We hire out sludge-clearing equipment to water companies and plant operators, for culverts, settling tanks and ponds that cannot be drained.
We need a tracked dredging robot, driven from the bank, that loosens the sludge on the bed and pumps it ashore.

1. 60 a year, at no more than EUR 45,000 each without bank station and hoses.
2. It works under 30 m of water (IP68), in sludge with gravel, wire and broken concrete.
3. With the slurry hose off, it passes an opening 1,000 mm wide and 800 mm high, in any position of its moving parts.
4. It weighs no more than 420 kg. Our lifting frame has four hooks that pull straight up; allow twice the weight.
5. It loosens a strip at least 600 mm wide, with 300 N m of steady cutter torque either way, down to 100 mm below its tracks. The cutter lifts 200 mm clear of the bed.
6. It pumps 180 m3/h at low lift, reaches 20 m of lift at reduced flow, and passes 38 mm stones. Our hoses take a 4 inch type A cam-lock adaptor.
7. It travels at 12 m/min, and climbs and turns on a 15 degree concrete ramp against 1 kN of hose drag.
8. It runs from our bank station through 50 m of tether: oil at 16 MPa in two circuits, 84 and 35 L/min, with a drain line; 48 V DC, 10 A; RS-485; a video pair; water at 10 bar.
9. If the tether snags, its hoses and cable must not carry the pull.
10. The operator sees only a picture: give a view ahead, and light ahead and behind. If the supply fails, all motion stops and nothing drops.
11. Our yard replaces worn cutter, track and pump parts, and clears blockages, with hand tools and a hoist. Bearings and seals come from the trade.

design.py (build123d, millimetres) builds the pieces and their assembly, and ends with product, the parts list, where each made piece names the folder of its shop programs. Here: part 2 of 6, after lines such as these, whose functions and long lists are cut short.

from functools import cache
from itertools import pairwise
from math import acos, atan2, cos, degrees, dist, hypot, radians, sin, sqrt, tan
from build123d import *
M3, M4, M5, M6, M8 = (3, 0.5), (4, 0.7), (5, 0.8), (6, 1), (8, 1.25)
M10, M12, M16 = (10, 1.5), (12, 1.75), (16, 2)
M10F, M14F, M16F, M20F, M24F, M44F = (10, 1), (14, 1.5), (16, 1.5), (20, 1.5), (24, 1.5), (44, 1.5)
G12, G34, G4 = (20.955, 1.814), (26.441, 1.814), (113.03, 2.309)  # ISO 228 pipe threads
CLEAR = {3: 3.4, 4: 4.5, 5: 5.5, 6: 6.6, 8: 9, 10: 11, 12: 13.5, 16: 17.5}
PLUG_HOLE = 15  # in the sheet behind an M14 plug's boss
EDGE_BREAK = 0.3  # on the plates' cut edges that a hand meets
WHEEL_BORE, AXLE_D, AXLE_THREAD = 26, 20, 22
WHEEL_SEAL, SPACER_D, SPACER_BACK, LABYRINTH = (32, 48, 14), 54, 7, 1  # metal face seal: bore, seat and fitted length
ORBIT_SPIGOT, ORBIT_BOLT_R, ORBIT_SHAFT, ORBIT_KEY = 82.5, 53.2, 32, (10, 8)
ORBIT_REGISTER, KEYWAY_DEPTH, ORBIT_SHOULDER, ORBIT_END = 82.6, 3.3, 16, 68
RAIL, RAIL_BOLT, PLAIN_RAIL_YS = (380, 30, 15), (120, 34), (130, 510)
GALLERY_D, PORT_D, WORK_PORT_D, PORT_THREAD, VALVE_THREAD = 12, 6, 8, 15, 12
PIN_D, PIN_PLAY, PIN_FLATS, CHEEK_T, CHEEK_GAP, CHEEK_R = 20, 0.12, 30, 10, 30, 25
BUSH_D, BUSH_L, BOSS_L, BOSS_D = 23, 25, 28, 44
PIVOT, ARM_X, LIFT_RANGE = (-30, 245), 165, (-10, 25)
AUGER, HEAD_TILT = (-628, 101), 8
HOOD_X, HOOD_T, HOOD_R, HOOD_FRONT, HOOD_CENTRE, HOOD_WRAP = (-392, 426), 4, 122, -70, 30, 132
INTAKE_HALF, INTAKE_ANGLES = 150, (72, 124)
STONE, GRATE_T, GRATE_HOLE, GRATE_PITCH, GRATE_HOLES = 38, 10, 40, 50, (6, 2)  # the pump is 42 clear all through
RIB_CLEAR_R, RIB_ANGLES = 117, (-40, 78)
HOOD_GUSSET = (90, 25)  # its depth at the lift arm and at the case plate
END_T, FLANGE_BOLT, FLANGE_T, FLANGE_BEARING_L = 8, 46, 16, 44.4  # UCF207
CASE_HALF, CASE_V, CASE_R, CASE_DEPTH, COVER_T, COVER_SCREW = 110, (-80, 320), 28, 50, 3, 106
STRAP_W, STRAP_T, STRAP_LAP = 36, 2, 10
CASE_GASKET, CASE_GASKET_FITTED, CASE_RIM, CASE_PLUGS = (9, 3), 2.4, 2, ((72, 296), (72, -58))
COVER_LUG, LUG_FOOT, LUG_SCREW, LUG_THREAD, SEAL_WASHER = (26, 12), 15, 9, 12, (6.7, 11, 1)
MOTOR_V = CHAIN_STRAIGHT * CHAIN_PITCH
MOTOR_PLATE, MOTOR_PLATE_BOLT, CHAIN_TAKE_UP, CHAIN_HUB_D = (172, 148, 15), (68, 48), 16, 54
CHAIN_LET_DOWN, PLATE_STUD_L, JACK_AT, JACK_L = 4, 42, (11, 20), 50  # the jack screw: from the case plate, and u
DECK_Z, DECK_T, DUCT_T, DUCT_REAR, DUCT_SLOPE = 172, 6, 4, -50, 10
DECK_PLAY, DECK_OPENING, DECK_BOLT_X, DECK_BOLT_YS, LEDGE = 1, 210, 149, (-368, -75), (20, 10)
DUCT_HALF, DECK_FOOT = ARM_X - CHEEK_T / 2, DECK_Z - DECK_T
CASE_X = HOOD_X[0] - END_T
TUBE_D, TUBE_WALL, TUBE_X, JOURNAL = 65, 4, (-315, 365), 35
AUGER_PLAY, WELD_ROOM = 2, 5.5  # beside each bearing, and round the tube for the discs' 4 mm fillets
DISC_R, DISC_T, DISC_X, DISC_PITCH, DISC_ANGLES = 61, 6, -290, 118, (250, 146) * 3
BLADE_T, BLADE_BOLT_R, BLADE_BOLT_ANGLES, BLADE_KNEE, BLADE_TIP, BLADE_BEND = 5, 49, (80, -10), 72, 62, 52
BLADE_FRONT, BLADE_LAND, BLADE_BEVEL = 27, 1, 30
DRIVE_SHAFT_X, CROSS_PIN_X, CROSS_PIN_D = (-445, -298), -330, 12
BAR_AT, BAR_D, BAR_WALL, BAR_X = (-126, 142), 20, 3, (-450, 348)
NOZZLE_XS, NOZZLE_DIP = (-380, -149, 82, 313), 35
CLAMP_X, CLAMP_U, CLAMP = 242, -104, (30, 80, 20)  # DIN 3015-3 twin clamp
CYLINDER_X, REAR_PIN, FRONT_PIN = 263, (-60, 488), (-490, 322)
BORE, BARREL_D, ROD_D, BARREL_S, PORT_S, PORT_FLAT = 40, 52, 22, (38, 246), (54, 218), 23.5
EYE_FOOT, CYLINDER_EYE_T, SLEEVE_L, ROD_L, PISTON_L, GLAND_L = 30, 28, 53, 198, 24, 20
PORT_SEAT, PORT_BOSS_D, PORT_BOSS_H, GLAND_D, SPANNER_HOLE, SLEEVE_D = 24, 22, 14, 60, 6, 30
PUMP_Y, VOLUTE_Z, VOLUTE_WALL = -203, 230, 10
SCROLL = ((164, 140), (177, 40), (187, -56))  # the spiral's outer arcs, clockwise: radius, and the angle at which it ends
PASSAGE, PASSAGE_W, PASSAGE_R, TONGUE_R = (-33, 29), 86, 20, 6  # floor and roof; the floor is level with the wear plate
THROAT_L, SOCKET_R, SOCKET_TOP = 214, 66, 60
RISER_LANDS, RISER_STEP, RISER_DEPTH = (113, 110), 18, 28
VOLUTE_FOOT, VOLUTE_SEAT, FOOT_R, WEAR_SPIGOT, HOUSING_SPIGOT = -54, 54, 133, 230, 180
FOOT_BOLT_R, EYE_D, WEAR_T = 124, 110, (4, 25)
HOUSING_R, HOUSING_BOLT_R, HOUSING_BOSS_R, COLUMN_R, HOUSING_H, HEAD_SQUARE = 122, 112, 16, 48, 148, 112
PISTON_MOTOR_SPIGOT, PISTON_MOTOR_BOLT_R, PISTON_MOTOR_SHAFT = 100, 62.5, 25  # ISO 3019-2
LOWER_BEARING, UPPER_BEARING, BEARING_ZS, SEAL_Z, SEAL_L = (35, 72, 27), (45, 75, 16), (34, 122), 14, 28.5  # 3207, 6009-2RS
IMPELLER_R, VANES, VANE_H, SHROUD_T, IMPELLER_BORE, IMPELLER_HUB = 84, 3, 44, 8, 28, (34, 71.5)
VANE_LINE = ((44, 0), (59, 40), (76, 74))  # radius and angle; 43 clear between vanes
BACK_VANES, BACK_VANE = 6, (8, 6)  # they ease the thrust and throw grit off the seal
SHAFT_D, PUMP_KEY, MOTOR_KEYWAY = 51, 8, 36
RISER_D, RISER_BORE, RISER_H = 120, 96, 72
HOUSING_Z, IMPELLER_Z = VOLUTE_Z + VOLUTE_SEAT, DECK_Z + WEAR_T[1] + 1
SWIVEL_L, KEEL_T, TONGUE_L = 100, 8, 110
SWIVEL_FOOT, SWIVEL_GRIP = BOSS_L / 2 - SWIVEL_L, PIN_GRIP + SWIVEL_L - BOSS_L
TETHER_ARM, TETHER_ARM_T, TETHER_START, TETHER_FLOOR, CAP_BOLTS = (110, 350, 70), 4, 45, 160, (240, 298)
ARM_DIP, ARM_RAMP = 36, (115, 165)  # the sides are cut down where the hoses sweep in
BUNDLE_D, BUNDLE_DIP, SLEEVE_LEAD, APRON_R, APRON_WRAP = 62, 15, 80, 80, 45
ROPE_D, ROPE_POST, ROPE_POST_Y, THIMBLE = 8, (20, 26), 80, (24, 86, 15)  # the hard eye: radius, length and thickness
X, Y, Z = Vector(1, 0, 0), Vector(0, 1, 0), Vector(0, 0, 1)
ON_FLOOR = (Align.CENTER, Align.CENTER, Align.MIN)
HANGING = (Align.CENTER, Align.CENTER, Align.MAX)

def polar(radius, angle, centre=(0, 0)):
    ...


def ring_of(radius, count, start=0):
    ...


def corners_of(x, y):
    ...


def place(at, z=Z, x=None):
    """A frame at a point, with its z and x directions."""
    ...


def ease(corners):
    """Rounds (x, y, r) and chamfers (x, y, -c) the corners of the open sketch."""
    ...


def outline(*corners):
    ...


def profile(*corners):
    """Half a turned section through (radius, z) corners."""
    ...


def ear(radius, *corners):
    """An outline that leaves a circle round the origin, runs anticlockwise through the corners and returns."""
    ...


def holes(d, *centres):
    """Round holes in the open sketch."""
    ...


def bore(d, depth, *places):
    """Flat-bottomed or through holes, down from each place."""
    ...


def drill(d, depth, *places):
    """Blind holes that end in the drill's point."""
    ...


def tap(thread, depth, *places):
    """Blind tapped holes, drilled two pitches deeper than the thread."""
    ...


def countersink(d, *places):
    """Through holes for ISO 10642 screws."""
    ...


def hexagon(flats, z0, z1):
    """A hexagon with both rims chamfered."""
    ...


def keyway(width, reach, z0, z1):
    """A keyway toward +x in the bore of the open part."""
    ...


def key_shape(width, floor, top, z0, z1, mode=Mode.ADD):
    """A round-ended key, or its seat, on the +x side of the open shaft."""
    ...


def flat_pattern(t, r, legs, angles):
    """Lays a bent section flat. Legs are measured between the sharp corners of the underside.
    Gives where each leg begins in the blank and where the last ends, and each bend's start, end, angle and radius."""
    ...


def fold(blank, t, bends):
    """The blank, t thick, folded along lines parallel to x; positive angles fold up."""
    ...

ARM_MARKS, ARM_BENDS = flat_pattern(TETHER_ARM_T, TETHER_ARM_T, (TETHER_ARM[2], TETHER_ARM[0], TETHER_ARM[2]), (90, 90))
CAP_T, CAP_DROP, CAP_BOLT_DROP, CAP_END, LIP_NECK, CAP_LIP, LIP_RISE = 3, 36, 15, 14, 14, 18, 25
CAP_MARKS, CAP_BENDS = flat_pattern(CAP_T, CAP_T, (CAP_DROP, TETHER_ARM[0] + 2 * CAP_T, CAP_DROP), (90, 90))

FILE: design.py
def blank_tether_arm():
    length, end, left = TETHER_ARM[1], ARM_MARKS[-1], ARM_BENDS[0][0]
    with BuildSketch() as blank:  # the floor stops short, so that the tether can hang down
        half = [(0, ARM_DIP, 5), (ARM_RAMP[0], ARM_DIP, 30), (ARM_RAMP[1], 0, 20), (length, 0, 5), (length, left - 4), (TETHER_FLOOR, left - 4)]
        add(outline(*half, *[(x, end - y, *more) for x, y, *more in reversed(half)]))
        holes(CLEAR[8], *[(x, y) for x in CAP_BOLTS for y in (CAP_BOLT_DROP, end - CAP_BOLT_DROP)])
        holes(ROPE_POST[0] + 0.2, (ROPE_POST_Y - TETHER_START, end / 2))
    return blank.sketch


def make_tether_arm():
    with BuildPart() as part:
        add(fold(blank_tether_arm(), TETHER_ARM_T, ARM_BENDS))
    return part.part


LIP_MARKS, LIP_BENDS = flat_pattern(CAP_T, CAP_T, (LIP_NECK, CAP_LIP), (-LIP_RISE,))
LIP_ROOT, LIP_W = CAP_BOLTS[1] + CAP_END, CAP_BENDS[1][0] - CAP_BENDS[0][1] - 2


def blank_cap_channel():
    x0, end = CAP_BOLTS[0] - CAP_END, CAP_MARKS[-1]
    with BuildSketch() as blank:
        add(outline((x0, 0, 6), (LIP_ROOT, 0, 6), (LIP_ROOT, end, 6), (x0, end, 6)))
        holes(CLEAR[8], *[(x, y) for x in CAP_BOLTS for y in (CAP_BOLT_DROP, end - CAP_BOLT_DROP)])
    return blank.sketch


def blank_cap_lip():
    """From its root along +y."""
    return outline((-LIP_W / 2, 0), (LIP_W / 2, 0), (LIP_W / 2, LIP_MARKS[-1], 4), (-LIP_W / 2, LIP_MARKS[-1], 4))


def make_tether_cap():
    with BuildPart() as part:
        add(fold(blank_cap_channel(), CAP_T, CAP_BENDS))
        with Locations(place((LIP_ROOT, CAP_DROP, TETHER_ARM[0] / 2 + CAP_T), -Y, -Z)):
            add(fold(blank_cap_lip(), CAP_T, LIP_BENDS))  # the upturned lip lets the tether rise without chafing
    return part.part


# An 8 mm stainless wire rope, which breaks at 36 kN, runs the tether's length along its underside and takes all of its pull.
# The hoses and the cable are lashed to it with slack; they pass between apron and cap, and nothing squeezes them.
ARM_FLOOR = CHEEK_T / 2 + TETHER_ARM_T  # above the swivel
APRON_CENTRE = (TETHER_START + TETHER_FLOOR, ARM_FLOOR - APRON_R)
APRON_BENDS = [(0, radians(APRON_WRAP) * (APRON_R - TETHER_ARM_T / 2), APRON_WRAP, APRON_R - TETHER_ARM_T)]


def blank_tether_apron():
    with BuildSketch() as blank:
        Rectangle(TETHER_ARM[0] - 4 * TETHER_ARM_T, APRON_BENDS[0][1], align=(Align.CENTER, Align.MIN))
    return blank.sketch


def make_tether_apron():
    with BuildPart() as part:  # carries the floor on in a curve, so that a tether that pulls down meets no edge
        add(fold(blank_tether_apron(), TETHER_ARM_T, APRON_BENDS))
    return part.part


def make_tether_keel():
    tube, step, inside, end = BOSS_D / 2, CHEEK_T / 2, APRON_R - TETHER_ARM_T, 95 - APRON_WRAP
    nose = polar(inside, end, APRON_CENTRE)
    with BuildPart() as part:  # joins the whole length of the swivel tube to tongue, floor and apron
        with BuildSketch():
            with BuildLine():
                Polyline((APRON_CENTRE[0], step), (TONGUE_L, step), (TONGUE_L, -step), (tube, -step), (tube, SWIVEL_FOOT + 7), (nose[0] - 14, nose[1] - 16), nose)
                CenterArc(APRON_CENTRE, inside, end, 90 - end)
            make_face()
            ease([(tube, -step, -6), (TONGUE_L, step, -5)])
        extrude(amount=KEEL_T / 2, both=True)
    return part.part


def make_rope_post():
    d, length = ROPE_POST
    with BuildPart() as part:  # stands in floor and tongue, and is plug-welded from below
        revolve(profile((M8[0] / 2, 0), (d / 2, 0), (d / 2, length, -0.8), (M8[0] / 2, length)), Axis.Z)
    return part.part


# ---------------------------------------------------------------- head

HOOD_AXIS = polar(HOOD_CENTRE, HEAD_TILT, AUGER)
HOOD_FLAT = HOOD_CENTRE - HOOD_FRONT
HOOD_BENDS = [(HOOD_FLAT, HOOD_FLAT + radians(HOOD_WRAP) * (HOOD_R - HOOD_T / 2), HOOD_WRAP, HOOD_R - HOOD_T)]
DUCT_LIP = polar(DUCT_T, DUCT_SLOPE - 90, polar(HOOD_R, -30, HOOD_AXIS))
DUCT_RUN = DUCT_REAR - DUCT_LIP[0]
DUCT_KNEE = DUCT_LIP[1] + DUCT_RUN * tan(radians(DUCT_SLOPE))
DUCT_MARKS, DUCT_BENDS = flat_pattern(DUCT_T, DUCT_T, (DUCT_RUN / cos(radians(DUCT_SLOPE)), DECK_FOOT - DUCT_KNEE), (90 - DUCT_SLOPE,))
BEARING_BOLTS = corners_of(FLANGE_BOLT, FLANGE_BOLT)
GRATE_Y = HOOD_AXIS[0] + HOOD_R
GRATE_Z = DUCT_LIP[1] + (GRATE_Y + GRATE_T - DUCT_LIP[0]) * tan(radians(DUCT_SLOPE)) + DUCT_T / cos(radians(DUCT_SLOPE))
LEDGE_Y = (GRATE_Y + GRATE_T, DUCT_REAR - DUCT_T)
BAND_LEG, BAND_W = (CASE_V[1] - CASE_V[0]) / 2, CASE_DEPTH - CASE_GASKET_FITTED
BAND_MARKS, BAND_BENDS = flat_pattern(COVER_T, CASE_R - COVER_T, (2 * BAND_LEG - CASE_R, 2 * CASE_HALF, CASE_R), (90, 90))
STRAP_MARKS, STRAP_BENDS = flat_pattern(STRAP_T, CASE_R, (STRAP_LAP + CASE_R + STRAP_T, CASE_R + STRAP_T), (90,))


def blank_hood():
    """Seen from inside, so its x runs to the robot's right."""
    right, left, tab, tip = -HOOD_X[0], -HOOD_X[1], CLAMP[0] / 2 + 2, CLAMP_U - CLAMP[1] / 2 - 2 - HOOD_FRONT
    start, end = (HOOD_FLAT + radians(a) * (HOOD_R - HOOD_T / 2) for a in INTAKE_ANGLES)
    tabs = [c for x in (-CLAMP_X, CLAMP_X) for c in ((x - tab, 0, 12), (x - tab, tip, 3), (x + tab, tip, 3), (x + tab, 0, 12))]
    with BuildSketch() as blank:
        add(outline((left, 0), *tabs, (right, 0), (right, HOOD_BENDS[0][1]), (left, HOOD_BENDS[0][1])))
        holes(CLEAR[8], *[(x, CLAMP_U - HOOD_FRONT) for x in (-CLAMP_X, CLAMP_X)])
        holes(CLEAR[8], (right - JACK_AT[0], JACK_AT[1] - HOOD_FRONT))
        with Locations((0, (start + end) / 2)):
            Rectangle(2 * INTAKE_HALF, end - start, mode=Mode.SUBTRACT)  # opens on the grate
    return blank.sketch


def make_hood():
    with BuildPart() as part:
        add(fold(blank_hood(), HOOD_T, HOOD_BENDS))
    return part.part


def make_grate():
    height = DECK_FOOT - GRATE_Z
    with BuildPart() as part:  # its round holes pass nothing thicker than the pump does
        with BuildSketch():
            with Locations((0, height / 2)):
                Rectangle(2 * DUCT_HALF, height)
                with GridLocations(GRATE_PITCH, GRATE_PITCH, *GRATE_HOLES):
                    Circle(GRATE_HOLE / 2, mode=Mode.SUBTRACT)
        extrude(amount=GRATE_T)
    return part.part


def make_hood_rib():
    centre, (low, high) = (HOOD_CENTRE, 0), RIB_ANGLES
    with BuildPart() as part:  # inside the hood and clear of the blades; backs the lugs and the lift arms
        with BuildSketch():
            add(outline(centre, *[polar(3 * HOOD_R, angle, centre) for angle in (low, 0, high)]))
            with Locations(centre):
                Circle(HOOD_R - HOOD_T, mode=Mode.INTERSECT)
            holes(2 * RIB_CLEAR_R, (0, 0))
        extrude(amount=CHEEK_T)
    return part.part


def make_end_plate():
    heel = polar(HOOD_R, 90 - HOOD_WRAP, (HOOD_CENTRE, 0))
    with BuildPart() as part:
        with BuildSketch():
            with BuildLine():
                Polyline((HOOD_CENTRE, HOOD_R), (HOOD_FRONT, HOOD_R), (HOOD_FRONT, -92), heel)
                CenterArc((HOOD_CENTRE, 0), HOOD_R, 90 - HOOD_WRAP, HOOD_WRAP)
            make_face()
            ease([(HOOD_FRONT, -92, 36)])
            holes(CLEAR[12], *BEARING_BOLTS)
        extrude(amount=END_T)
    return part.part


# The chain case is filled with waterproof semi-fluid grease through its two plugs, so that depth puts no load on it.
# Six screws draw the cover down on its lugs, and the band's edge then squeezes the solid gasket by a fifth; every screw has a bonded seal.
# The motor plate and the flange bearing, which cover its two openings, are bedded on sealant.
CASE_MIDDLE = sum(CASE_V) / 2
PLATE_BOLTS = [(u, MOTOR_V + v) for u, v in corners_of(*MOTOR_PLATE_BOLT)]
LUG_PLACES = [(way, CASE_MIDDLE + v) for v in (COVER_SCREW, -COVER_SCREW, 0) for way in (1, -1)]


def case_outline(inset=0):
    with BuildSketch() as sketch:
        with Locations((0, CASE_MIDDLE)):
            RectangleRounded(2 * (CASE_HALF - inset), 2 * (BAND_LEG - inset), CASE_R - inset)
    return sketch.sketch


def make_case_plate():
    rear, foot = CASE_HALF + CASE_RIM, CASE_V[0] - CASE_RIM
    with BuildPart() as part:
        with BuildSketch():
            with Locations((HOOD_CENTRE, 0)):
                Circle(HOOD_R)  # a lobe closes the hood's end, which is welded to it right down to its lip
            with Locations((HOOD_CENTRE, foot)):
                Rectangle(2 * HOOD_R, 2 * HOOD_R, align=Align.MIN, mode=Mode.INTERSECT)
            add(case_outline(-CASE_RIM))
            ease([(rear, sqrt(HOOD_R**2 - (rear - HOOD_CENTRE) ** 2), 12)])
            holes(CHAIN_HUB_D + 4, (0, 0))
            holes(M10[0], *PLATE_BOLTS)  # the motor plate's studs are locked and sealed in these
            with Locations((0, MOTOR_V + CHAIN_TAKE_UP / 2 - CHAIN_LET_DOWN)):
                SlotCenterToCenter(CHAIN_TAKE_UP, CHAIN_HUB_D + 4, rotation=90, mode=Mode.SUBTRACT)
        extrude(amount=END_T)
        countersink(12, *[place((u, v, 0), -Z) for u, v in BEARING_BOLTS])  # the chain runs over their heads
    return part.part


def make_case_gasket():
    width, t = CASE_GASKET
    with BuildPart() as part:
        with BuildSketch():
            add(case_outline(-CASE_RIM))
            add(case_outline(width - CASE_RIM), mode=Mode.SUBTRACT)
        extrude(amount=t)
    return part.part


def make_case_cover():
    with BuildPart() as part:
        with BuildSketch():
            add(case_outline())
            holes(CLEAR[6], *[(way * (CASE_HALF - COVER_T - LUG_SCREW), v) for way, v in LUG_PLACES])
            holes(PLUG_HOLE, *CASE_PLUGS)  # to fill and to drain
        extrude(amount=COVER_T)
    return part.part


def blank_case_band():
    with BuildSketch() as blank:
        Rectangle(BAND_W, BAND_MARKS[-1], align=(Align.CENTER, Align.MIN))
        holes(CLEAR[6], *[(0, BAND_LEG - CASE_R + v) for v in (COVER_SCREW, -COVER_SCREW)])
    return blank.sketch


def make_case_band():
    with BuildPart() as part:
        add(fold(blank_case_band(), COVER_T, BAND_BENDS))
    return part.part


def blank_band_strap():
    with BuildSketch() as blank:
        Rectangle(STRAP_W, STRAP_MARKS[-1], align=(Align.CENTER, Align.MIN))
    return blank.sketch


def make_band_strap():
    with BuildPart() as part:  # lies round a corner of the case, and laps the seam between the bands
        add(fold(blank_band_strap(), STRAP_T, STRAP_BENDS))
    return part.part


def lug_holes():
    """For the screw through the band, and for that through the cover."""
    return [place((0, CASE_DEPTH - BAND_W / 2, 0), -X), place((LUG_SCREW, CASE_DEPTH, 0), Y)]


def make_cover_lug():
    (width, t), heel = COVER_LUG, COVER_LUG[0] - LUG_FOOT
    with BuildPart() as part:  # stands inside the gasket and reaches over it to the band
        with BuildSketch():
            add(outline((heel, 0), (width, 0), (width - 6, CASE_DEPTH), (0, CASE_DEPTH, -2), (0, 16), (heel, 6)))
        extrude(amount=t / 2, both=True)
        tap(M6, LUG_THREAD, *lug_holes())
    return part.part


def make_motor_plate():
    with BuildPart() as part:
        with BuildSketch():
            RectangleRounded(*MOTOR_PLATE[:2], 12)
            holes(ORBIT_REGISTER, (0, 0))
            holes(M12[0], *ring_of(ORBIT_BOLT_R, 2))
            with Locations(*[(u, v - CHAIN_TAKE_UP / 2 + CHAIN_LET_DOWN) for u, v in corners_of(*MOTOR_PLATE_BOLT)]):
                SlotCenterToCenter(CHAIN_TAKE_UP, CLEAR[10], rotation=90, mode=Mode.SUBTRACT)  # sliding the plate up tightens the chain
        extrude(amount=MOTOR_PLATE[2])
    return part.part


def from_point(origin, *points):
    return [(y - origin[0], z - origin[1], *more) for y, z, *more in points]


def blank_lift_arm():
    keel = 5 / cos(radians(DUCT_SLOPE))
    nose, heel = polar(-20, DUCT_SLOPE, (DUCT_LIP[0], DUCT_LIP[1] - keel)), polar(22, DUCT_SLOPE, (DUCT_REAR, DUCT_KNEE - keel))
    with BuildSketch() as blank:
        add(ear(32, *from_point(PIVOT, (-115, DECK_Z, 30), (nose[0], DECK_Z), nose, (*heel, 14))))
        holes(2 * HOOD_R, *from_point(PIVOT, HOOD_AXIS))
        holes(BOSS_D + 0.2, (0, 0))
    return blank.sketch


def make_lift_arm():
    with BuildPart() as part:  # also the side of the suction duct
        extrude(blank_lift_arm(), CHEEK_T)
        rims = [edge for face in faces().filter_by(Axis.Z) for edge in face.outer_wire().edges()]
        chamfer([edge for edge in rims if edge.geom_type == GeomType.LINE or round(edge.radius) != HOOD_R], EDGE_BREAK)
    return part.part


DECK_BOLTS = [(x, y - PUMP_Y) for x in (DECK_BOLT_X, -DECK_BOLT_X) for y in DECK_BOLT_YS]
FOOT_BOLTS = ring_of(FOOT_BOLT_R, 6)


def make_pump_deck():
    half, front = DUCT_HALF - DECK_PLAY, HOOD_AXIS[0] + sqrt(HOOD_R**2 - (DECK_FOOT - HOOD_AXIS[1]) ** 2) + DECK_PLAY - PUMP_Y
    with BuildPart() as part:  # it is the duct's lid: four bolts from above free it with the pump, to clear a blockage
        with BuildSketch():
            add(outline((-half, front, 3), (half, front, 3), (half, DUCT_REAR - PUMP_Y, 3), (-half, DUCT_REAR - PUMP_Y, 3)))
            holes(DECK_OPENING, (0, 0))  # the wear plate closes it
            holes(CLEAR[10], *DECK_BOLTS)
        extrude(amount=DECK_T)
        countersink(8, *[place((x, y, 0), -Z) for x, y in FOOT_BOLTS])
    return part.part


def ledge_holes():
    return [(DECK_BOLT_X - DUCT_HALF + LEDGE[0] / 2, y - sum(LEDGE_Y) / 2, LEDGE[1] / 2) for y in DECK_BOLT_YS]


def make_deck_ledge():
    with BuildPart() as part:
        Box(LEDGE[0], LEDGE_Y[1] - LEDGE_Y[0], LEDGE[1])
        bore(M10[0], LEDGE[1], *ledge_holes())
    return part.part


def blank_duct_floor():
    with BuildSketch() as blank:
        Rectangle(2 * DUCT_HALF, DUCT_MARKS[-1], align=(Align.CENTER, Align.MIN))
    return blank.sketch


def make_duct_floor():
    with BuildPart() as part:
        add(fold(blank_duct_floor(), DUCT_T, DUCT_BENDS))
    return part.part


def make_hood_gusset():
    (root, tip), across = HOOD_GUSSET, -CASE_X - DUCT_HALF - CHEEK_T
    with BuildPart() as part:  # in line with the duct's floor; braces the hood's lip on the side that takes the drive's reaction
        with BuildSketch():
            add(outline((0, 0), (across, 0, -7), (across, root), (0, tip, 8)))
        extrude(amount=DUCT_T)
    return part.part


def make_hood_lug():
    toe, heel = polar(HOOD_R, 87, HOOD_AXIS), polar(HOOD_R, 41, HOOD_AXIS)
    with BuildPart() as part:
        with BuildSketch():
            add(ear(CHEEK_R, *from_point(FRONT_PIN, toe, HOOD_AXIS, heel)))
            holes(2 * HOOD_R, *from_point(FRONT_PIN, HOOD_AXIS))
            holes(PIN_D, (0, 0))
        extrude(amount=CHEEK_T)
    return part.part


# ---------------------------------------------------------------- auger; z is the robot's x

PLUG_R = TUBE_D / 2 - TUBE_WALL - 0.1
SHAFT_KEY_X, SHAFT_STEP_X = (-441.5, -396.5), -393


def make_auger_tube():
    with BuildPart() as part:
        with BuildSketch():
            Circle(TUBE_D / 2)
            holes(TUBE_D - 2 * TUBE_WALL, (0, 0))
        extrude(amount=TUBE_X[1] - TUBE_X[0])
    return part.part


def make_auger_stub():
    collar, end = HOOD_X[1] - FLANGE_BEARING_L - AUGER_PLAY - TUBE_X[1], HOOD_X[1] - 3 - TUBE_X[1]
    with BuildPart() as part:
        revolve(profile((0, -20), (PLUG_R, -20, -1), (PLUG_R, 0), (TUBE_D / 2, 0, -2.5), (TUBE_D / 2, collar - 3, -1), (22, collar - 3), (22, collar),
                        (JOURNAL / 2 - 0.01, collar), (JOURNAL / 2 - 0.01, end, -1), (0, end)), Axis.Z)
    return part.part


def make_auger_socket():
    face = HOOD_X[0] + FLANGE_BEARING_L + AUGER_PLAY - TUBE_X[0]
    with BuildPart() as part:  # takes the drive shaft
        revolve(profile((JOURNAL / 2, face, -1), (22, face), (22, face + 3), (TUBE_D / 2, face + 3, -1), (TUBE_D / 2, 0), (PLUG_R, 0), (PLUG_R, 20, -1), (JOURNAL / 2, 20, -0.5)), Axis.Z)
        bore(CROSS_PIN_D, TUBE_D + 2, place((TUBE_D / 2 + 1, 0, CROSS_PIN_X - TUBE_X[0]), X))
    return part.part


def make_drive_shaft():
    step, end, r = SHAFT_STEP_X - DRIVE_SHAFT_X[0], DRIVE_SHAFT_X[1] - DRIVE_SHAFT_X[0], JOURNAL / 2 - 0.015
    with BuildPart() as part:
        revolve(profile((0, 0), (ORBIT_SHAFT / 2 - 0.01, 0, -1), (ORBIT_SHAFT / 2 - 0.01, step), (r, step), (r, end, -1), (0, end)), Axis.Z)
        key_shape(ORBIT_KEY[0], ORBIT_SHAFT / 2 - 5, JOURNAL, *[x - DRIVE_SHAFT_X[0] for x in SHAFT_KEY_X], mode=Mode.SUBTRACT)
        bore(CROSS_PIN_D, JOURNAL + 2, place((JOURNAL / 2 + 1, 0, CROSS_PIN_X - DRIVE_SHAFT_X[0]), X))
    return part.part


def make_blade_disc():
    with BuildPart() as part:
        with BuildSketch():
            Circle(DISC_R)
            holes(TUBE_D + 0.4, (0, 0))
            holes(CLEAR[8], *ring_of(BLADE_BOLT_R, 4, BLADE_BOLT_ANGLES[0]))
        extrude(amount=DISC_T / 2, both=True)
    return part.part


BLADE_MARKS, BLADE_BENDS = flat_pattern(BLADE_T, 3 * BLADE_T, (BLADE_KNEE, BLADE_TIP), (BLADE_BEND,))


def blank_blade():
    """The shank curls round the tube to its two bolts; the paddle stands along +y."""
    (start, end, *_), tip, hug = BLADE_BENDS[0], BLADE_MARKS[-1], TUBE_D / 2 + WELD_ROOM
    heel, back, front = BLADE_BOLT_ANGLES[1] - 16, -16, BLADE_FRONT
    with BuildSketch() as blank:
        with BuildLine():
            Line(polar(hug, heel), polar(DISC_R + 1, heel))
            ThreePointArc(polar(DISC_R + 1, heel), polar(DISC_R + 3, 25), (front, start - 3))
            Polyline((front, start - 3), (front, tip - 10), (10, tip), (back - 8, tip - 23), (back, end + 2), (back, start - 3), polar(hug, 108))
            CenterArc((0, 0), hug, heel, 108 - heel)
        make_face()
        ease([(*polar(DISC_R + 1, heel), 8), (front, tip - 10, 12), (10, tip, 20), (back - 8, tip - 23, 5)])
        holes(CLEAR[8], *[polar(BLADE_BOLT_R, a) for a in BLADE_BOLT_ANGLES])
    return blank.sketch


def cutting_edge():
    """Where the paddle's leading edge begins; it runs along y, and z points to the inside of the bend."""
    start, _, angle, r = BLADE_BENDS[0]
    return Pos(BLADE_FRONT, start, r + BLADE_T) * Rot(angle, 0, 0) * Pos(0, 2, -r - BLADE_LAND)


def make_left_blade():
    deep = BLADE_T - BLADE_LAND
    with BuildPart() as part:
        add(fold(blank_blade(), BLADE_T, BLADE_BENDS))
        with BuildSketch(Plane(cutting_edge() * place((0, 0, 0), -Y, X))):
            add(outline((0, 0), (-deep / tan(radians(BLADE_BEVEL)), -deep), (0, -deep)))
        extrude(amount=-BLADE_TIP, mode=Mode.SUBTRACT)
    return part.part


def make_right_blade():
    with BuildPart() as part:
        add(make_left_blade())
        mirror(about=Plane.YZ, mode=Mode.REPLACE)
    return part.part


# ---------------------------------------------------------------- spray bar

SOCKET_SPIGOT, NOZZLE_SOCKET_L, INLET_L = 12, 14, 22
NOZZLE_SOCKET, INLET_SOCKET = (18, 6, 9), (27, 10, 14)  # across, bore, thread's length


def make_spray_pipe():
    with BuildPart() as part:
        with BuildSketch():
            Circle(BAR_D / 2)
            holes(BAR_D - 2 * BAR_WALL, (0, 0))
        extrude(amount=BAR_X[1] - BAR_X[0])
        bore(SOCKET_SPIGOT, BAR_D / 2 + 1, *[place((BAR_D / 2 + 1, 0, x - BAR_X[0]), X) for x in NOZZLE_XS])
    return part.part


def make_pipe_plug():
    spigot = BAR_D / 2 - BAR_WALL - 0.1
    with BuildPart() as part:
        revolve(profile((0, -5), (spigot, -5, -0.5), (spigot, 0), (BAR_D / 2, 0), (BAR_D / 2, 4, -1), (0, 4)), Axis.Z)
    return part.part


def make_nozzle_socket():
    spigot, (d, way, thread_l) = SOCKET_SPIGOT / 2 - 0.05, NOZZLE_SOCKET
    with BuildPart() as part:
        revolve(profile((way / 2, -5), (spigot, -5, -0.5), (spigot, 0), (d / 2, 0), (d / 2, NOZZLE_SOCKET_L, -0.5), (way / 2, NOZZLE_SOCKET_L)), Axis.Z)
        tap(M10F, thread_l, (0, 0, NOZZLE_SOCKET_L))
    return part.part


def make_inlet_socket():
    spigot, (d, way, thread_l) = BAR_D / 2 - BAR_WALL - 0.1, INLET_SOCKET
    with BuildPart() as part:
        revolve(profile((way / 2, -5), (spigot, -5, -0.5), (spigot, 0), (d / 2, 0, -2), (d / 2, INLET_L, -0.5), (way / 2, INLET_L)), Axis.Z)
        tap(G12, thread_l, (0, 0, INLET_L))
    return part.part


# ---------------------------------------------------------------- lift cylinders; z is s

GLAND_THREAD, GLAND_SPIGOT = 14, 24
ROD_THREAD = 22
BASE_SEAT = (41, 6)  # bored for the base, and the hone runs out into it


def make_cylinder_eye():
    with BuildPart() as part:
        with BuildSketch():
            add(ear(BOSS_D / 2, (-9, -EYE_FOOT), (9, -EYE_FOOT)))
            holes(BUSH_D, (0, 0))
        extrude(amount=CYLINDER_EYE_T / 2, both=True)
    return part.part


def make_cylinder_base():
    seat, spigot = BARREL_S[0], BASE_SEAT[0] / 2 - 0.05
    with BuildPart() as part:  # the inner boss stops the piston
        revolve(profile((0, EYE_FOOT), (BARREL_D / 2, EYE_FOOT, -4), (BARREL_D / 2, seat), (spigot, seat), (spigot, seat + 5, -0.5), (15, seat + 5), (15, seat + 10, -0.5), (0, seat + 10)), Axis.Z)
    return part.part


def make_barrel():
    (start, end), thread, seat = BARREL_S, M44F[0] / 2, BASE_SEAT[0] / 2
    with BuildPart() as part:
        revolve(profile((seat, start, -0.5), (BARREL_D / 2, start), (BARREL_D / 2, end), (thread, end), (thread, end - GLAND_THREAD + 3), (thread + 0.3, end - GLAND_THREAD + 3),
                        (thread + 0.3, end - GLAND_THREAD), (BORE / 2, end - GLAND_THREAD, -0.7), (BORE / 2, start + BASE_SEAT[1]), (seat, start + BASE_SEAT[1])).rotate(Axis.Z, 90), Axis.Z)
        with Locations(*[(0, PORT_FLAT + 5, s) for s in PORT_S]):
            Box(40, 10, PORT_SEAT, mode=Mode.SUBTRACT)  # seats for the port bosses
        bore(PORT_D, 8, *[place((0, PORT_FLAT, s), Y) for s in PORT_S])
    return part.part


def make_port_boss():
    with BuildPart() as part:
        revolve(profile((M14F[0] / 2, 0), (PORT_BOSS_D / 2, 0), (PORT_BOSS_D / 2, PORT_BOSS_H, -0.5), (M14F[0] / 2, PORT_BOSS_H)), Axis.Z)
    return part.part


GLAND_O_RING, ROD_SEAL, WIPER = (-21.5, -17.5, 17.6), (7, 11, 14), (14, 18, 14)  # from, to, radius of the floor
WIPER_MOUTH, WIPER_H = 26, 7  # the wiper's seat is open, and its lip stands out of the gland

def groove(lip, size):
    z0, z1, floor = size
    return [(lip, z0), (floor, z0), (floor, z1), (lip, z1)]


def make_cylinder_gland():
    rod, spigot, thread, mouth_r = ROD_D / 2 + 0.04, BORE / 2 - 0.04, M44F[0] / 2, WIPER_MOUTH / 2
    with BuildPart() as part:
        revolve(profile((rod, -GLAND_SPIGOT, -0.5), (spigot, -GLAND_SPIGOT, -0.5), *groove(spigot, GLAND_O_RING), (spigot, -GLAND_THREAD + 1), (thread, -GLAND_THREAD + 1, -1),
                        (thread, -3), (spigot + 0.8, -3), (spigot + 0.8, 0), (GLAND_D / 2, 0, -1), (GLAND_D / 2, GLAND_L, -2), (mouth_r, GLAND_L, -0.3),
                        (mouth_r, WIPER[1]), *reversed(groove(rod, WIPER)[:3]), *reversed(groove(rod, ROD_SEAL))), Axis.Z)
        drill(SPANNER_HOLE, SPANNER_HOLE, *[place((GLAND_D / 2 * way, 0, GLAND_L / 2), X * way) for way in (1, -1)])  # for a hook spanner
    return part.part


PISTON_SEAL, PISTON_O_RING = (-14, -10, 17), (3, 8.4)  # the ring's recess: depth and radius
PISTON_PIN, PISTON_PIN_R = (4, 6), 12.5


def piston_pin_holes():
    return [place((x, 0, -PISTON_L), -Z) for x in (PISTON_PIN_R, -PISTON_PIN_R)]


def make_piston():
    land, thread, (deep, recess) = BORE / 2 - 0.05, M16F[0] / 2, PISTON_O_RING
    with BuildPart() as part:
        revolve(profile((thread, -PISTON_L), (17, -PISTON_L, -0.5), (17, 5 - PISTON_L), (land, 5 - PISTON_L, -0.5), *groove(land, PISTON_SEAL), (land, -5, -0.5), (17, -5), (17, 0, -0.5),
                        (recess, 0, -0.3), (recess, -deep), (thread, -deep)), Axis.Z)
        drill(*PISTON_PIN, *piston_pin_holes())  # for a face spanner; the rod is held by its eye
    return part.part


def make_piston_rod():
    thread, r = M16F[0] / 2, ROD_D / 2
    with BuildPart() as part:
        revolve(profile((0, -ROD_THREAD), (thread, -ROD_THREAD, -1), (thread, -3), (6.8, -3), (6.8, 0), (r, 0, -0.5), (r, ROD_L, -1), (6.8, ROD_L), (6.8, ROD_L + 3),
                        (thread, ROD_L + 3), (thread, ROD_L + ROD_THREAD, -1), (0, ROD_L + ROD_THREAD)), Axis.Z)
    return part.part


def make_rod_sleeve():
    with BuildPart() as part:
        revolve(profile((0, 0), (SLEEVE_D / 2, 0, -1), (SLEEVE_D / 2, SLEEVE_L), (0, SLEEVE_L)), Axis.Z)
        tap(M16F, ROD_THREAD + 3, place((0, 0, 0), -Z))
    return part.part


# ---------------------------------------------------------------- slurry pump

SCROLL_CENTRES = [(0, 0)]
for (radius, angle), (wider, _) in pairwise(SCROLL):
    SCROLL_CENTRES.append(polar(radius - wider, angle, SCROLL_CENTRES[-1]))
THROAT_ANGLE = SCROLL[-1][1]
THROAT = polar(SCROLL[-1][0] - VOLUTE_WALL - PASSAGE_W / 2, THROAT_ANGLE, SCROLL_CENTRES[-1])
OUTLET = polar(THROAT_L, THROAT_ANGLE - 90, THROAT)
SEAT_THREAD, FOOT_THREAD, HEAD_THREAD, HANDLE_THREAD = 15, 12, 17, 11
HOUSING_BOLTS, FIXTURE_HOLES, FIXTURE_RECESS = ring_of(HOUSING_BOLT_R, 4), ring_of(103, 4, 20), (16, 7)
DRAFT, LEAD_IN, PARTING_SEAM = 1.5, 1, 1
RISER_SCREW_ANGLES, RISER_SCREW_DROP, DOG = range(38, 360, 60), 12, (7, 5, 4)  # the dog point's size, and how deep it enters


def scroll_plan(wall):
    """The spiral and its straight run to the outlet, with that much wall round the passage."""
    less, half = VOLUTE_WALL - wall, PASSAGE_W / 2 + wall
    first, near = SCROLL[0][0] - less, polar(-half, THROAT_ANGLE, OUTLET)
    start = 360 + THROAT_ANGLE - degrees(acos(Vector(near).dot(Vector(polar(1, THROAT_ANGLE))) / first))
    tongue = polar(first, start)
    with BuildSketch() as plan:
        with BuildLine():
            for centre, (radius, end) in zip(SCROLL_CENTRES, SCROLL):
                CenterArc(centre, radius - less, end, start - end)
                start = end
            Line(polar(half, THROAT_ANGLE, THROAT), polar(half, THROAT_ANGLE, OUTLET))
            CenterArc(OUTLET, half, THROAT_ANGLE - 180, 180)
            Line(near, tongue)
        make_face()
        ease([(*tongue, TONGUE_R)])
    return plan.sketch


def drafted(plan, low, high, radius, open_top=False):
    """A plan drawn both ways from the parting, with its rims rounded."""
    with BuildPart() as part:
        extrude(plan, high, Z, taper=DRAFT)
        extrude(plan, -low, -Z, taper=DRAFT)
        levels = edges().group_by(Axis.Z)
        fillet(levels[0] if open_top else levels[0] + levels[-1], radius)
    return part.part


def scroll(wall):
    return drafted(scroll_plan(wall), PASSAGE[0] - wall, PASSAGE[1] + wall, PASSAGE_R + wall)


def outlet_cup(radius, wall, top):
    with BuildSketch() as plan:
        with Locations(OUTLET):
            Circle(radius)
    return drafted(plan.sketch, PASSAGE[0] - wall, top, PASSAGE_R + wall, True)


@cache
def volute_outside(stock=0):
    """As cast, with that much stock on the faces that are machined."""
    foot, under, top = VOLUTE_FOOT - stock, PASSAGE[0] - VOLUTE_WALL, PASSAGE[1] + VOLUTE_WALL
    with BuildPart() as part:
        add(scroll(VOLUTE_WALL))
        with BuildSketch(Plane.XY.offset(top)):
            Circle(HOUSING_R + 1)
            with Locations(*HOUSING_BOLTS):
                Circle(HOUSING_BOSS_R)  # bosses under the housing's screws
            fillet([v for v in vertices() if hypot(v.X, v.Y) < HOUSING_R + 2], 5)
        extrude(amount=VOLUTE_SEAT + stock - top, taper=DRAFT)
        fillet([e for e in edges().filter_by_position(Axis.Z, top - 0.01, top + 0.01) if hypot((e @ 0.5).X, (e @ 0.5).Y) < HOUSING_BOLT_R + HOUSING_BOSS_R + 1], 4)
        revolve(profile((0, foot), (FOOT_R, foot), (FOOT_R + 0.4, under - 5, 5), (FOOT_R + 13, under + 8), (0, under + 8)), Axis.Z)
        add(outlet_cup(SOCKET_R, VOLUTE_WALL, SOCKET_TOP + stock))
        with Locations(OUTLET), Locations(Location(), Rot(180, 0, 0)):
            Cone(SOCKET_R + PARTING_SEAM, SOCKET_R - PARTING_SEAM, 4 * PARTING_SEAM, align=ON_FLOOR)  # the parting's seam stands round the outlet
    return part.part


@cache
def volute_inside(stock=0, prints=10):
    """The core, with prints that stand so far out of the three openings."""
    with BuildPart() as part:
        add(scroll(0))
        add(outlet_cup(RISER_LANDS[1] / 2 - 3, 0, SOCKET_TOP + prints))
        for d, end in ((WEAR_SPIGOT, VOLUTE_FOOT - prints), (HOUSING_SPIGOT, VOLUTE_SEAT + prints)):
            revolve(profile((0, 0), (d / 2 - stock * 0.7, 0), (d / 2 - stock * 1.5, end), (0, end)), Axis.Z)
    return part.part


def riser_screws():
    return [place((*polar(SOCKET_R, a, OUTLET), SOCKET_TOP - RISER_SCREW_DROP), (*polar(1, a), 0)) for a in RISER_SCREW_ANGLES]


def make_volute():
    upper, lower = RISER_LANDS
    with BuildPart() as part:
        add(volute_outside())
        add(volute_inside(), mode=Mode.SUBTRACT)
        bore(upper, RISER_STEP, (*OUTLET, SOCKET_TOP))
        bore(lower, RISER_DEPTH, (*OUTLET, SOCKET_TOP))
        for d, rim in ((WEAR_SPIGOT, place((0, 0, VOLUTE_FOOT), -Z)), (HOUSING_SPIGOT, Pos(0, 0, VOLUTE_SEAT)), (upper, Pos(*OUTLET, SOCKET_TOP)), (lower, Pos(*OUTLET, SOCKET_TOP - RISER_STEP))):
            with Locations(rim):
                Cone(d / 2 - LEAD_IN, d / 2 + LEAD_IN, 2 * LEAD_IN, align=HANGING, mode=Mode.SUBTRACT)  # leads the O-ring in
        bore(M10[0], 14, *riser_screws())
        tap(M10, SEAT_THREAD, *[(x, y, VOLUTE_SEAT) for x, y in HOUSING_BOLTS])
        plugged = [(x, y, VOLUTE_SEAT) for x, y in FIXTURE_HOLES]
        bore(M10F[0], VOLUTE_SEAT - PASSAGE[1], *plugged)  # these hold the casting on the mill, and are plugged
        drill(*FIXTURE_RECESS, *plugged)
        tap(M8, FOOT_THREAD, *[place((x, y, VOLUTE_FOOT), -Z) for x, y in FOOT_BOLTS])
    return part.part


WEAR_O_RING = (12, 16, WEAR_SPIGOT / 2 - 2.4)


def make_wear_plate():
    (flange, top), eye, spigot = WEAR_T, EYE_D / 2, WEAR_SPIGOT / 2 - 0.1
    with BuildPart() as part:
        revolve(profile((eye + 18, 0), (FOOT_R, 0), (FOOT_R, flange), (spigot, flange), *groove(spigot, WEAR_O_RING), (spigot, top, -1), (eye, top), (eye, 18)), Axis.Z)
        bore(CLEAR[8], flange, *[(x, y, flange) for x, y in FOOT_BOLTS])
    return part.part


def vane_outline(thickness):
    with BuildSketch() as vane:
        SlotArc(Edge.make_three_point_arc(*[polar(*point) for point in VANE_LINE]), thickness)
    return vane.face()


def impeller_casting(stock=0):
    """Parted at the shroud's lower face; the vanes trail for clockwise running."""
    low, high, back, (width, height) = IMPELLER_HUB[0] - stock, IMPELLER_HUB[1] + stock, VANE_H + SHROUD_T, BACK_VANE
    vane = Solid.make_loft([(Pos(0, 0, z) * vane_outline(9 + z / 14)).outer_wire() for z in (-stock, VANE_H)])
    with BuildPart() as part:
        revolve(profile((0, low), (26, low), (27, VANE_H, 4), (IMPELLER_R + stock, VANE_H), (IMPELLER_R + stock - stock / 8, back), (28, back, 4), (27, high), (0, high)), Axis.Z)
        with PolarLocations(0, VANES):
            add(vane)
        with BuildSketch(Plane.XY.offset(back)):
            with PolarLocations((IMPELLER_R + 32) / 2, BACK_VANES):
                SlotOverall(IMPELLER_R - 44, width)
        extrude(amount=height, taper=2 * DRAFT)
        for z in (VANE_H, back):
            fillet([e for e in edges().filter_by_position(Axis.Z, z - 0.01, z + 0.01) if 35 < hypot((e @ 0.5).X, (e @ 0.5).Y) < IMPELLER_R - 1], 2)
    return part.part


def make_impeller():
    with BuildPart() as part:
        add(impeller_casting())
        bore(IMPELLER_BORE, IMPELLER_HUB[1], (0, 0, IMPELLER_HUB[1]))
        keyway(PUMP_KEY, IMPELLER_BORE / 2 + KEYWAY_DEPTH, IMPELLER_HUB[0], IMPELLER_HUB[1])
    return part.part


HOUSING_O_RING, HOUSING_FLANGE_T, HOUSING_BELL = (-10, -6, HOUSING_SPIGOT / 2 - 2.4), 12, 96
HOUSING_NOSE, HANDLE_Z, OIL_PLUG, OIL_BOSS = VOLUTE_SEAT - PASSAGE[1], 132, (-35, 78), (22, 2)
BEARING_SEATS, UPPER_FLOAT = (LOWER_BEARING[1] + 0.02, UPPER_BEARING[1] + 0.02), 0.4  # H7: the outer rings slide in; a circlip locates the lower, and the upper floats
CIRCLIP_T, CIRCLIP_Z = 2.5, BEARING_ZS[0] + LOWER_BEARING[2]
CIRCLIP_GROOVE = (CIRCLIP_Z, CIRCLIP_Z + 2.65, 37.5)  # DIN 472
PILOT_O_RING = (HOUSING_H - 7, HOUSING_H - 3, PISTON_MOTOR_SPIGOT / 2 + 2.4)


def housing_outside():
    """The square head stands on its diagonal, so that the pattern draws along x."""
    spigot, neck = HOUSING_SPIGOT / 2 - 0.04, HOUSING_H - 40
    with BuildPart() as head:
        with BuildSketch(Plane.XY.offset(neck)):
            RectangleRounded(HEAD_SQUARE, HEAD_SQUARE, 12, rotation=45)
        extrude(amount=HOUSING_H - neck)
        revolve(profile((0, neck), (COLUMN_R, neck), (80, neck + 10), (80, HOUSING_H), (0, HOUSING_H)), Axis.Z, mode=Mode.INTERSECT)
    with BuildPart() as part:
        revolve(profile((0, -HOUSING_NOSE), (spigot, -HOUSING_NOSE, -1), (spigot, 0), (HOUSING_R, 0), (HOUSING_R, HOUSING_FLANGE_T), (HOUSING_BELL, HOUSING_FLANGE_T), (HOUSING_BELL, 20, 4),
                        (COLUMN_R, 44, 14), (COLUMN_R, neck), (0, neck)), Axis.Z)
        add(head.part)
        with Locations(oil_plug_place()):
            Cone(OIL_BOSS[0] / 2 + 6, OIL_BOSS[0] / 2, 6, align=HANGING)  # boss round the oil plug
    return part.part


def handle_places():
    return [place((*polar(HEAD_SQUARE / 2, a), HANDLE_Z), (*polar(1, a), 0), -Z) for a in (-45, 135)]


def oil_plug_place():
    angle, z = OIL_PLUG
    return place((*polar(COLUMN_R + OIL_BOSS[1], angle), z), (*polar(1, angle), 0))


def make_bearing_housing():
    low, high = BEARING_ZS
    (lower, upper), pilot, shoulder = (d / 2 for d in BEARING_SEATS), PISTON_MOTOR_SPIGOT / 2, high + UPPER_BEARING[2]
    with BuildPart() as part:
        add(housing_outside())
        revolve(profile(*groove(HOUSING_SPIGOT / 2, HOUSING_O_RING)), Axis.Z, mode=Mode.SUBTRACT)
        revolve(profile((0, -HOUSING_NOSE), (78, -HOUSING_NOSE), (66, -4), (32, SEAL_Z), (25, SEAL_Z, -1), (25, SEAL_Z + 10), (20, SEAL_Z + 10), (20, low - 3), (31, low - 3), (31, low), (lower, low),
                        *groove(lower, CIRCLIP_GROOVE), (lower, CIRCLIP_Z + 7), (lower + 0.5, CIRCLIP_Z + 9), (lower + 0.5, high - UPPER_FLOAT), (upper, high - UPPER_FLOAT), (upper, shoulder, -0.5),
                        (pilot, shoulder), *groove(pilot, PILOT_O_RING), (pilot, HOUSING_H - 0.8), (pilot + 0.8, HOUSING_H), (0, HOUSING_H)), Axis.Z, mode=Mode.SUBTRACT)  # seal and bearing seats
        bore(CLEAR[10], HOUSING_FLANGE_T, *[(x, y, HOUSING_FLANGE_T) for x, y in ring_of(HOUSING_BOLT_R, 4, 45)])
        tap(M10, HEAD_THREAD, *[(x, y, HOUSING_H) for x, y in ring_of(PISTON_MOTOR_BOLT_R, 4)])
        tap(M8, HANDLE_THREAD, *handle_places())
        bore(M14F[0], 18, oil_plug_place())
    return part.part


SHAFT_NOSE = IMPELLER_Z + IMPELLER_HUB[0] + 1 - HOUSING_Z
SHAFT_SHOULDER, SHAFT_TOP = SEAL_Z - SEAL_L, BEARING_ZS[1] + UPPER_BEARING[2] - 0.5
IMPELLER_KEY, MOTOR_SOCKET = (SHAFT_NOSE + 2, SHAFT_NOSE + 34), 48
SHAFT_SEATS = LOWER_BEARING[0] + 0.01, UPPER_BEARING[0] + 0.01  # k5


def make_pump_shaft():
    (low, high), nose, lower, upper = BEARING_ZS, IMPELLER_BORE / 2 - 0.01, *(d / 2 for d in SHAFT_SEATS)
    top, collar = SHAFT_TOP, low + LOWER_BEARING[2]
    with BuildPart() as part:
        revolve(profile((0, SHAFT_NOSE), (nose, SHAFT_NOSE, -1), (nose, SHAFT_SHOULDER), (lower, SHAFT_SHOULDER, -1), (lower, collar), (21, collar), (21, 74), (SHAFT_D / 2, 82), (SHAFT_D / 2, high),
                        (upper, high), (upper, top, -1), (PISTON_MOTOR_SHAFT / 2, top, -1), (PISTON_MOTOR_SHAFT / 2, top - MOTOR_SOCKET), (0, top - MOTOR_SOCKET)), Axis.Z)
        keyway(PUMP_KEY, PISTON_MOTOR_SHAFT / 2 + KEYWAY_DEPTH, top - MOTOR_KEYWAY, top)
        key_shape(PUMP_KEY, IMPELLER_BORE / 2 - 4, IMPELLER_BORE, *IMPELLER_KEY, mode=Mode.SUBTRACT)
        tap(M8, AXLE_THREAD, place((0, 0, SHAFT_NOSE), -Z))
    return part.part


RISER_O_RING, RISER_THREAD = (2.5 - RISER_DEPTH, 6.5 - RISER_DEPTH, RISER_LANDS[1] / 2 - 2.4), 24  # on the smaller land, so that it passes the screws' holes untouched


def dog_holes():
    return [place((*polar(RISER_LANDS[0] / 2, a), -RISER_SCREW_DROP), (*polar(1, a), 0)) for a in RISER_SCREW_ANGLES]


def make_riser():
    inner, (upper, lower), thread, step = RISER_BORE / 2, (d / 2 - 0.05 for d in RISER_LANDS), G4[0] / 2, 0.5 - RISER_STEP
    with BuildPart() as part:
        revolve(profile((inner, 0.5 - RISER_DEPTH), (lower, 0.5 - RISER_DEPTH, -0.6), *groove(lower, RISER_O_RING), (lower, step), (upper, step, -0.6),
                        (upper, 0), (RISER_D / 2, 0), (RISER_D / 2, RISER_H, -1), (thread - 2, RISER_H), (thread - 2, RISER_H + 5), (thread, RISER_H + 5),
                        (thread, RISER_H + RISER_THREAD, -2), (inner, RISER_H + RISER_THREAD)), Axis.Z)
        drill(DOG[0], DOG[2], *dog_holes())  # the six dog points take 3 kN of blow-out, and 2.6 kN more on one from the hose's drag
    return part.part


# ---------------------------------------------------------------- standard parts

HEX = {6: (10, 4, 5.2), 8: (13, 5.3, 6.8), 10: (16, 6.4, 8.4), 12: (18, 7.5, 10.8), 16: (24, 10, 14.8), 20: (30, 12.5, 18), 24: (36, 15, 21.5)}  # flats, head, nut
LOCK_NUT = {6: 7, 8: 9.2, 10: 11.4, 12: 14.4, 16: 19.6}  # height with the nylon ring
CAP = {3: (5.5, 2.5), 4: (7, 3), 5: (8.5, 4), 6: (10, 5), 8: (13, 6), 10: (16, 8), 12: (18, 10)}  # head, key


def shank(d, length):
    revolve(profile((0, -length), (d / 2, -length, -0.6), (d / 2, 0), (0, 0)), Axis.Z)


def key_socket(flats, top, depth):
    with BuildSketch(Plane.XY.offset(top), mode=Mode.PRIVATE) as socket:
        RegularPolygon(flats / sqrt(3), 6)
    extrude(socket.sketch, -depth, mode=Mode.SUBTRACT)


@cache
def hex_bolt(d, length):
    with BuildPart() as part:
        shank(d, length)
        add(hexagon(HEX[d][0], 0, HEX[d][1]))
    return part.part


@cache
def cap_screw(d, length):
    with BuildPart() as part:
        shank(d, length)
        revolve(profile((0, 0), (CAP[d][0] / 2, 0), (CAP[d][0] / 2, d, -d / 12), (0, d)), Axis.Z)
        key_socket(CAP[d][1], d, d * 0.55)
    return part.part


@cache
def countersunk_screw(d, length):
    with BuildPart() as part:
        revolve(profile((0, -length), (d / 2, -length, -0.8), (d / 2, -0.62 * d), (1.12 * d, 0), (0, 0)), Axis.Z)
        key_socket(CAP[d - 2][1], 0, 0.44 * d)
    return part.part


@cache
def set_screw(d, length):
    with BuildPart() as part:
        shank(d, length)
        key_socket(d / 2, 0, d * 0.6)
    return part.part


DOG_SCREW_L = 12


def dog_screw():
    d, length, _ = DOG
    with BuildPart() as part:
        shank(M10[0], DOG_SCREW_L - length)
        Cylinder(d / 2 - 0.1, DOG_SCREW_L, align=HANGING)
        key_socket(5, 0, 4)
    return part.part


def dowel(d, length):
    with BuildPart() as part:
        revolve(profile((0, 0), (d / 2, 0, -0.8), (d / 2, length, -0.8), (0, length)), Axis.Z)
    return part.part


@cache
def nut(d, height=None):
    with BuildPart() as part:
        add(hexagon(HEX[d][0], 0, height or HEX[d][2]))
        bore(d, 30, (0, 0, 25))
    return part.part


@cache
def lock_nut(d):
    flats, _, height = HEX[d]
    with BuildPart() as part:
        add(nut(d))
        revolve(profile((d / 2, height), (0.47 * flats, height), (0.4 * flats, LOCK_NUT[d]), (d / 2, LOCK_NUT[d])), Axis.Z)
    return part.part


@cache
def ring(inner, outer, height, edge=0):
    with BuildPart() as part:
        revolve(profile((inner / 2, 0), *[(outer / 2, z, -edge)[: 3 if edge else 2] for z in (0, height)], (inner / 2, height)), Axis.Z)
    return part.part


@cache
def rod(d, length):
    with BuildPart() as part:
        shank(d, length)
    return part.part


@cache
def o_ring(inner, cord):
    with BuildPart() as part:
        Torus((inner + cord) / 2, cord / 2)
    return part.part


def inner_ring(size):
    inner, outer, width = size
    return ring(inner, round(inner + 0.32 * (outer - inner)), width)


def outer_ring(size):
    inner, outer, width = size
    return ring(round(inner + 0.32 * (outer - inner)) + 0.4, outer, width, 0.3)


@cache
def face_seal_ring():
    """Half a metal face seal: its rubber toric lies in the seat, and its lapped face is on top."""
    inner, seat, face = (size / 2 for size in WHEEL_SEAL)
    with BuildPart() as part:
        revolve(profile((inner, 1), (inner + 3, 1), (inner + 3, 0), (seat + 0.04, 0, -1), (seat + 0.04, face - 2.5), (seat - 1.5, face - 2), (seat - 1.5, face), (inner + 3, face), (inner, face - 0.5)), Axis.Z)
    return part.part


def wiper():
    r, heel, seat, neck = ROD_D / 2, WIPER[1] - WIPER[0], WIPER[2], WIPER_MOUTH / 2 - 0.2
    with BuildPart() as part:
        revolve(profile((r + 0.3, 0), (seat, 0), (seat, heel), (neck, heel), (r + 0.6, WIPER_H), (r - 0.4, WIPER_H), (r - 0.4, WIPER_H - 1), (r + 0.3, heel - 1)), Axis.Z)
    return part.part


def circlip():
    outer = CIRCLIP_GROOVE[2] - 0.05
    with BuildPart() as part:
        with BuildSketch():
            Circle(outer)
            holes(2 * outer - 11, (1, 0))
            with Locations((outer - 4, 8), (outer - 4, -8)):
                Circle(4)
            Circle(outer, mode=Mode.INTERSECT)
            with Locations((outer, 0)):
                Rectangle(20, 9, mode=Mode.SUBTRACT)
            holes(3, (outer - 4.5, 8), (outer - 4.5, -8))
        extrude(amount=CIRCLIP_T)
    return part.part


def parallel_key(width, height, floor, z0, z1):
    with BuildPart() as part:
        key_shape(width, floor, floor + height, z0, z1)
    return part.part


LONG_GLAND_L = 15


def cable_gland(thread_l, cable):
    with BuildPart() as part:
        revolve(profile((0, -thread_l), (8, -thread_l), (8, 0), (7.6, 0), (7.6, 5.5), (10.6, 5.5), (10.6, 19), (7.6, 25), (0, 25)), Axis.Z)
        add(hexagon(19, 0, 3.5))
        bore(cable + 0.2, 25 + thread_l, (0, 0, 25))
    return part.part


TETHER_PLUG_L = 62


def tether_socket():
    with BuildPart() as part:
        shank(M16F[0], 14)
        add(hexagon(22, 0, 8))
        revolve(profile((0, 8), (10, 8), (10, 22, -1), (0, 22)), Axis.Z)
    return part.part


def tether_plug():
    with BuildPart() as part:  # its sleeve screws onto the socket
        revolve(profile((10, 10), (13, 10, -1), (13, 36, -2), (9, 36), (6, TETHER_PLUG_L), (0, TETHER_PLUG_L), (0, 22), (10, 22)), Axis.Z)
    return part.part


def rope_eye():
    radius, length, t = THIMBLE
    with BuildPart() as part:  # the rope lies round a solid thimble, and a pressed ferrule closes it
        with BuildSketch():
            add(ear(radius, (ROPE_D, length - 34), (-ROPE_D, length - 34)))
            holes(ROPE_POST[0] + 0.5, (0, 0))
        extrude(amount=t)
        with BuildSketch(Plane((0, length, t / 2), X, -Y)):
            SlotOverall(t + ROPE_D, t - 0.4)
        extrude(amount=36)
    return part.part


def relief_valve():
    with BuildPart() as part:  # its cap is pulled to vent the body before the lid comes off
        shank(M24F[0], BULKHEAD_L)
        add(hexagon(32, 0, 8))
        revolve(profile((0, 8), (12, 8), (12, 16), (15, 16), (15, 22, -2), (0, 22)), Axis.Z)
    return part.part


PROBE_T, PROBE_REACH = 8, 24


def leak_probe():
    with BuildPart() as part:  # its prism hangs 2 over the floor
        with BuildSketch():
            with Locations((0, PROBE_REACH / 2)):
                SlotCenterToCenter(PROBE_REACH, 18, rotation=90)
            holes(CLEAR[8], (0, 0))
        extrude(amount=PROBE_T)
        with Locations((0, PROBE_REACH, 0)):
            Cone(1, 5, RAIL[2] - 2, align=HANGING)
    return part.part


def screw_plug(thread, flats, length):
    with BuildPart() as part:  # its taper thread seals
        shank(thread[0], length)
        key_socket(flats, 0, length / 2)
    return part.part
